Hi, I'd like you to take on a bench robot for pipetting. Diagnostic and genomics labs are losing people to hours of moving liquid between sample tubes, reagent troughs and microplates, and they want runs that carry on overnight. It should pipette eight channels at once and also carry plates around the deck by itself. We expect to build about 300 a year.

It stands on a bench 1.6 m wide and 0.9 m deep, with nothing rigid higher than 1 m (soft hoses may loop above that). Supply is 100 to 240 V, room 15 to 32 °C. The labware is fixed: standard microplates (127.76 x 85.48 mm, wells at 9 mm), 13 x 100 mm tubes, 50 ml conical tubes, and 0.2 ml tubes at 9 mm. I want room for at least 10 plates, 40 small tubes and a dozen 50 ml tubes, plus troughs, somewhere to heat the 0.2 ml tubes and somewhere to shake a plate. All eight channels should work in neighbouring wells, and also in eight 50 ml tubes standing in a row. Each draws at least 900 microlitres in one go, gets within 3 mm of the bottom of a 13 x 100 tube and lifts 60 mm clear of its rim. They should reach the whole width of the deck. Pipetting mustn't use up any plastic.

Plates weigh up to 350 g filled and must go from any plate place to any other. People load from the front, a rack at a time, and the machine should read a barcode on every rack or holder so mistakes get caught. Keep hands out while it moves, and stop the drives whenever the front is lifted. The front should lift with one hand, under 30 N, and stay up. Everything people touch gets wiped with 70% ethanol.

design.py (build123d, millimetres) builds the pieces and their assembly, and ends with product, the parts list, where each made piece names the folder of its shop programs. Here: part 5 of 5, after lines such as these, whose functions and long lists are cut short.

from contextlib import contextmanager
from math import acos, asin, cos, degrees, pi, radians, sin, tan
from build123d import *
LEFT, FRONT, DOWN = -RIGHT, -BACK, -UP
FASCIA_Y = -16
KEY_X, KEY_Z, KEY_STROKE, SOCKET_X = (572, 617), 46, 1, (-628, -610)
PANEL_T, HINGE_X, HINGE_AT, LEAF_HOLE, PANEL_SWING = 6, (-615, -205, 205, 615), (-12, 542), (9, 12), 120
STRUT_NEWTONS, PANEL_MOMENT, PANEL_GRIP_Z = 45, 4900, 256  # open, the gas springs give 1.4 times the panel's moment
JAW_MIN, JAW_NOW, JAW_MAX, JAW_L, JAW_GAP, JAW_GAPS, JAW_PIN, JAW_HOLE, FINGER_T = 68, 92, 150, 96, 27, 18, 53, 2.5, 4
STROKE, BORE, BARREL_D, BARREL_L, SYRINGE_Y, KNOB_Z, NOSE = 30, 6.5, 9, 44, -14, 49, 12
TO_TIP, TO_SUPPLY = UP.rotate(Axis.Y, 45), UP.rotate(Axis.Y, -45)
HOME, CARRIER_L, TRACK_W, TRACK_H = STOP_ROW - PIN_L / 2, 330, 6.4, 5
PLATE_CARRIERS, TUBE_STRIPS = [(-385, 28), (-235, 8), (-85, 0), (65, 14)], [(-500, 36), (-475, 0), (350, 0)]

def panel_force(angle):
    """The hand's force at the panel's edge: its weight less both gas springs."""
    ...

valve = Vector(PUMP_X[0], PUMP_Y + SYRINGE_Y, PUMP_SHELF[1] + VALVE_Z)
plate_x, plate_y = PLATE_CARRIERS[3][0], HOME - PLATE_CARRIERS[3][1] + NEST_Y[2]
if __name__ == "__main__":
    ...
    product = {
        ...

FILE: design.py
        "spec": {
            "size": [1450, 790, 876], "volts": 230, "watts": 800,
            "mates": [["Nest-1", "SBS nest"], ["Tube insert-1", "13x100 hole"], ["Tube block-1", "tube 50 hole"],
                      ["Well block-1", "pitch 9"], ["Well block-1", "tube 0.2 hole"], ["Distributor-1", "M6 port"]],
            "wetted": ["Tip-1", "Barrel-1", "Barrel liner-1", "Plunger seal-1", "Valve body-1", "Valve plug-1", "Distributor-1", "Wash station-1",
                       "Fitting-1", "Supply fitting-1", "Port plug-1", "Hose barb-2"],
            "meets": ["water", "ethanol"], "range_c": [15, 32],
            "flows": [{"of": "water", "bar": 3, "in": valve + port * 4.5, "out": valve + DOWN * 4.5, "bore": 1,
                       "open": {"valve 1": angle}, "shut": {"valve 1": 135 - angle}} for port, angle in ((TO_SUPPLY, 135), (TO_TIP, 0))],
            "work": [{"drive": "plunger 1 motor", "by": "motor", "out": "plunger 1", "travel": STROKE, "newtons": 30, "rated": 50},
                     {"drive": "tip 1 motor", "by": "motor", "out": "tip 1", "travel": 210, "newtons": 23, "rated": 400},
                     {"drive": "channel 4 motor", "by": "motor", "out": "channel 4", "travel": 370, "newtons": 5, "rated": 40},
                     {"drive": "gripper z motor", "by": "motor", "out": "gripper z", "travel": 259, "newtons": 60, "rated": 700},
                     {"drive": "right jaw motor", "by": "motor", "out": "right jaw", "travel": (JAW_MAX - JAW_MIN) / 2, "newtons": 10, "rated": 700}],
            "acts": [
                {"act": "door", "joint": "panel", "from": 0, "to": PANEL_SWING, "grip": "Front panel-1", "at": [0, -PANEL_T, PANEL_GRIP_Z],
                 "hold": "Side frame-1", "by": ["Gas spring-1", "Gas spring-2"],
                 "curve": [[a, panel_force(a)] for a in range(0, PANEL_SWING + 1, 10)], "source": "worked"},
                {"act": "drawer", "joint": "plate carrier 2", "from": 0, "to": CARRIER_L, "grip": "Carrier tray-2",
                 "at": [PLATE_CARRIERS[1][0], 72, 128], "hold": "Worktable-1", "by": [["Carrier stand-2", "Worktable-1"]],
                 "curve": [[0, 4], [5, 3], [CARRIER_L, 3]], "source": "worked"},
                {"act": "plate in nest", "joint": "plate", "from": 0, "to": 20, "grip": "Magnet plate 24-1", "at": [plate_x, plate_y, 158],
                 "hold": "Nest-12", "by": ["its weight"], "curve": [[0, 2.5], [20, 2.5]], "source": "worked"},
                {"act": "key press", "joint": "power key", "from": 0, "to": KEY_STROKE, "grip": "Key-2", "at": [KEY_X[1], FASCIA_Y - 3.7, KEY_Z],
                 "hold": "Fascia-1", "by": ["the bought key's own spring"], "curve": [[0, 1], [0.6, 3], [KEY_STROKE, 2]],
                 "source": "worked"},
            ],
        },
    }
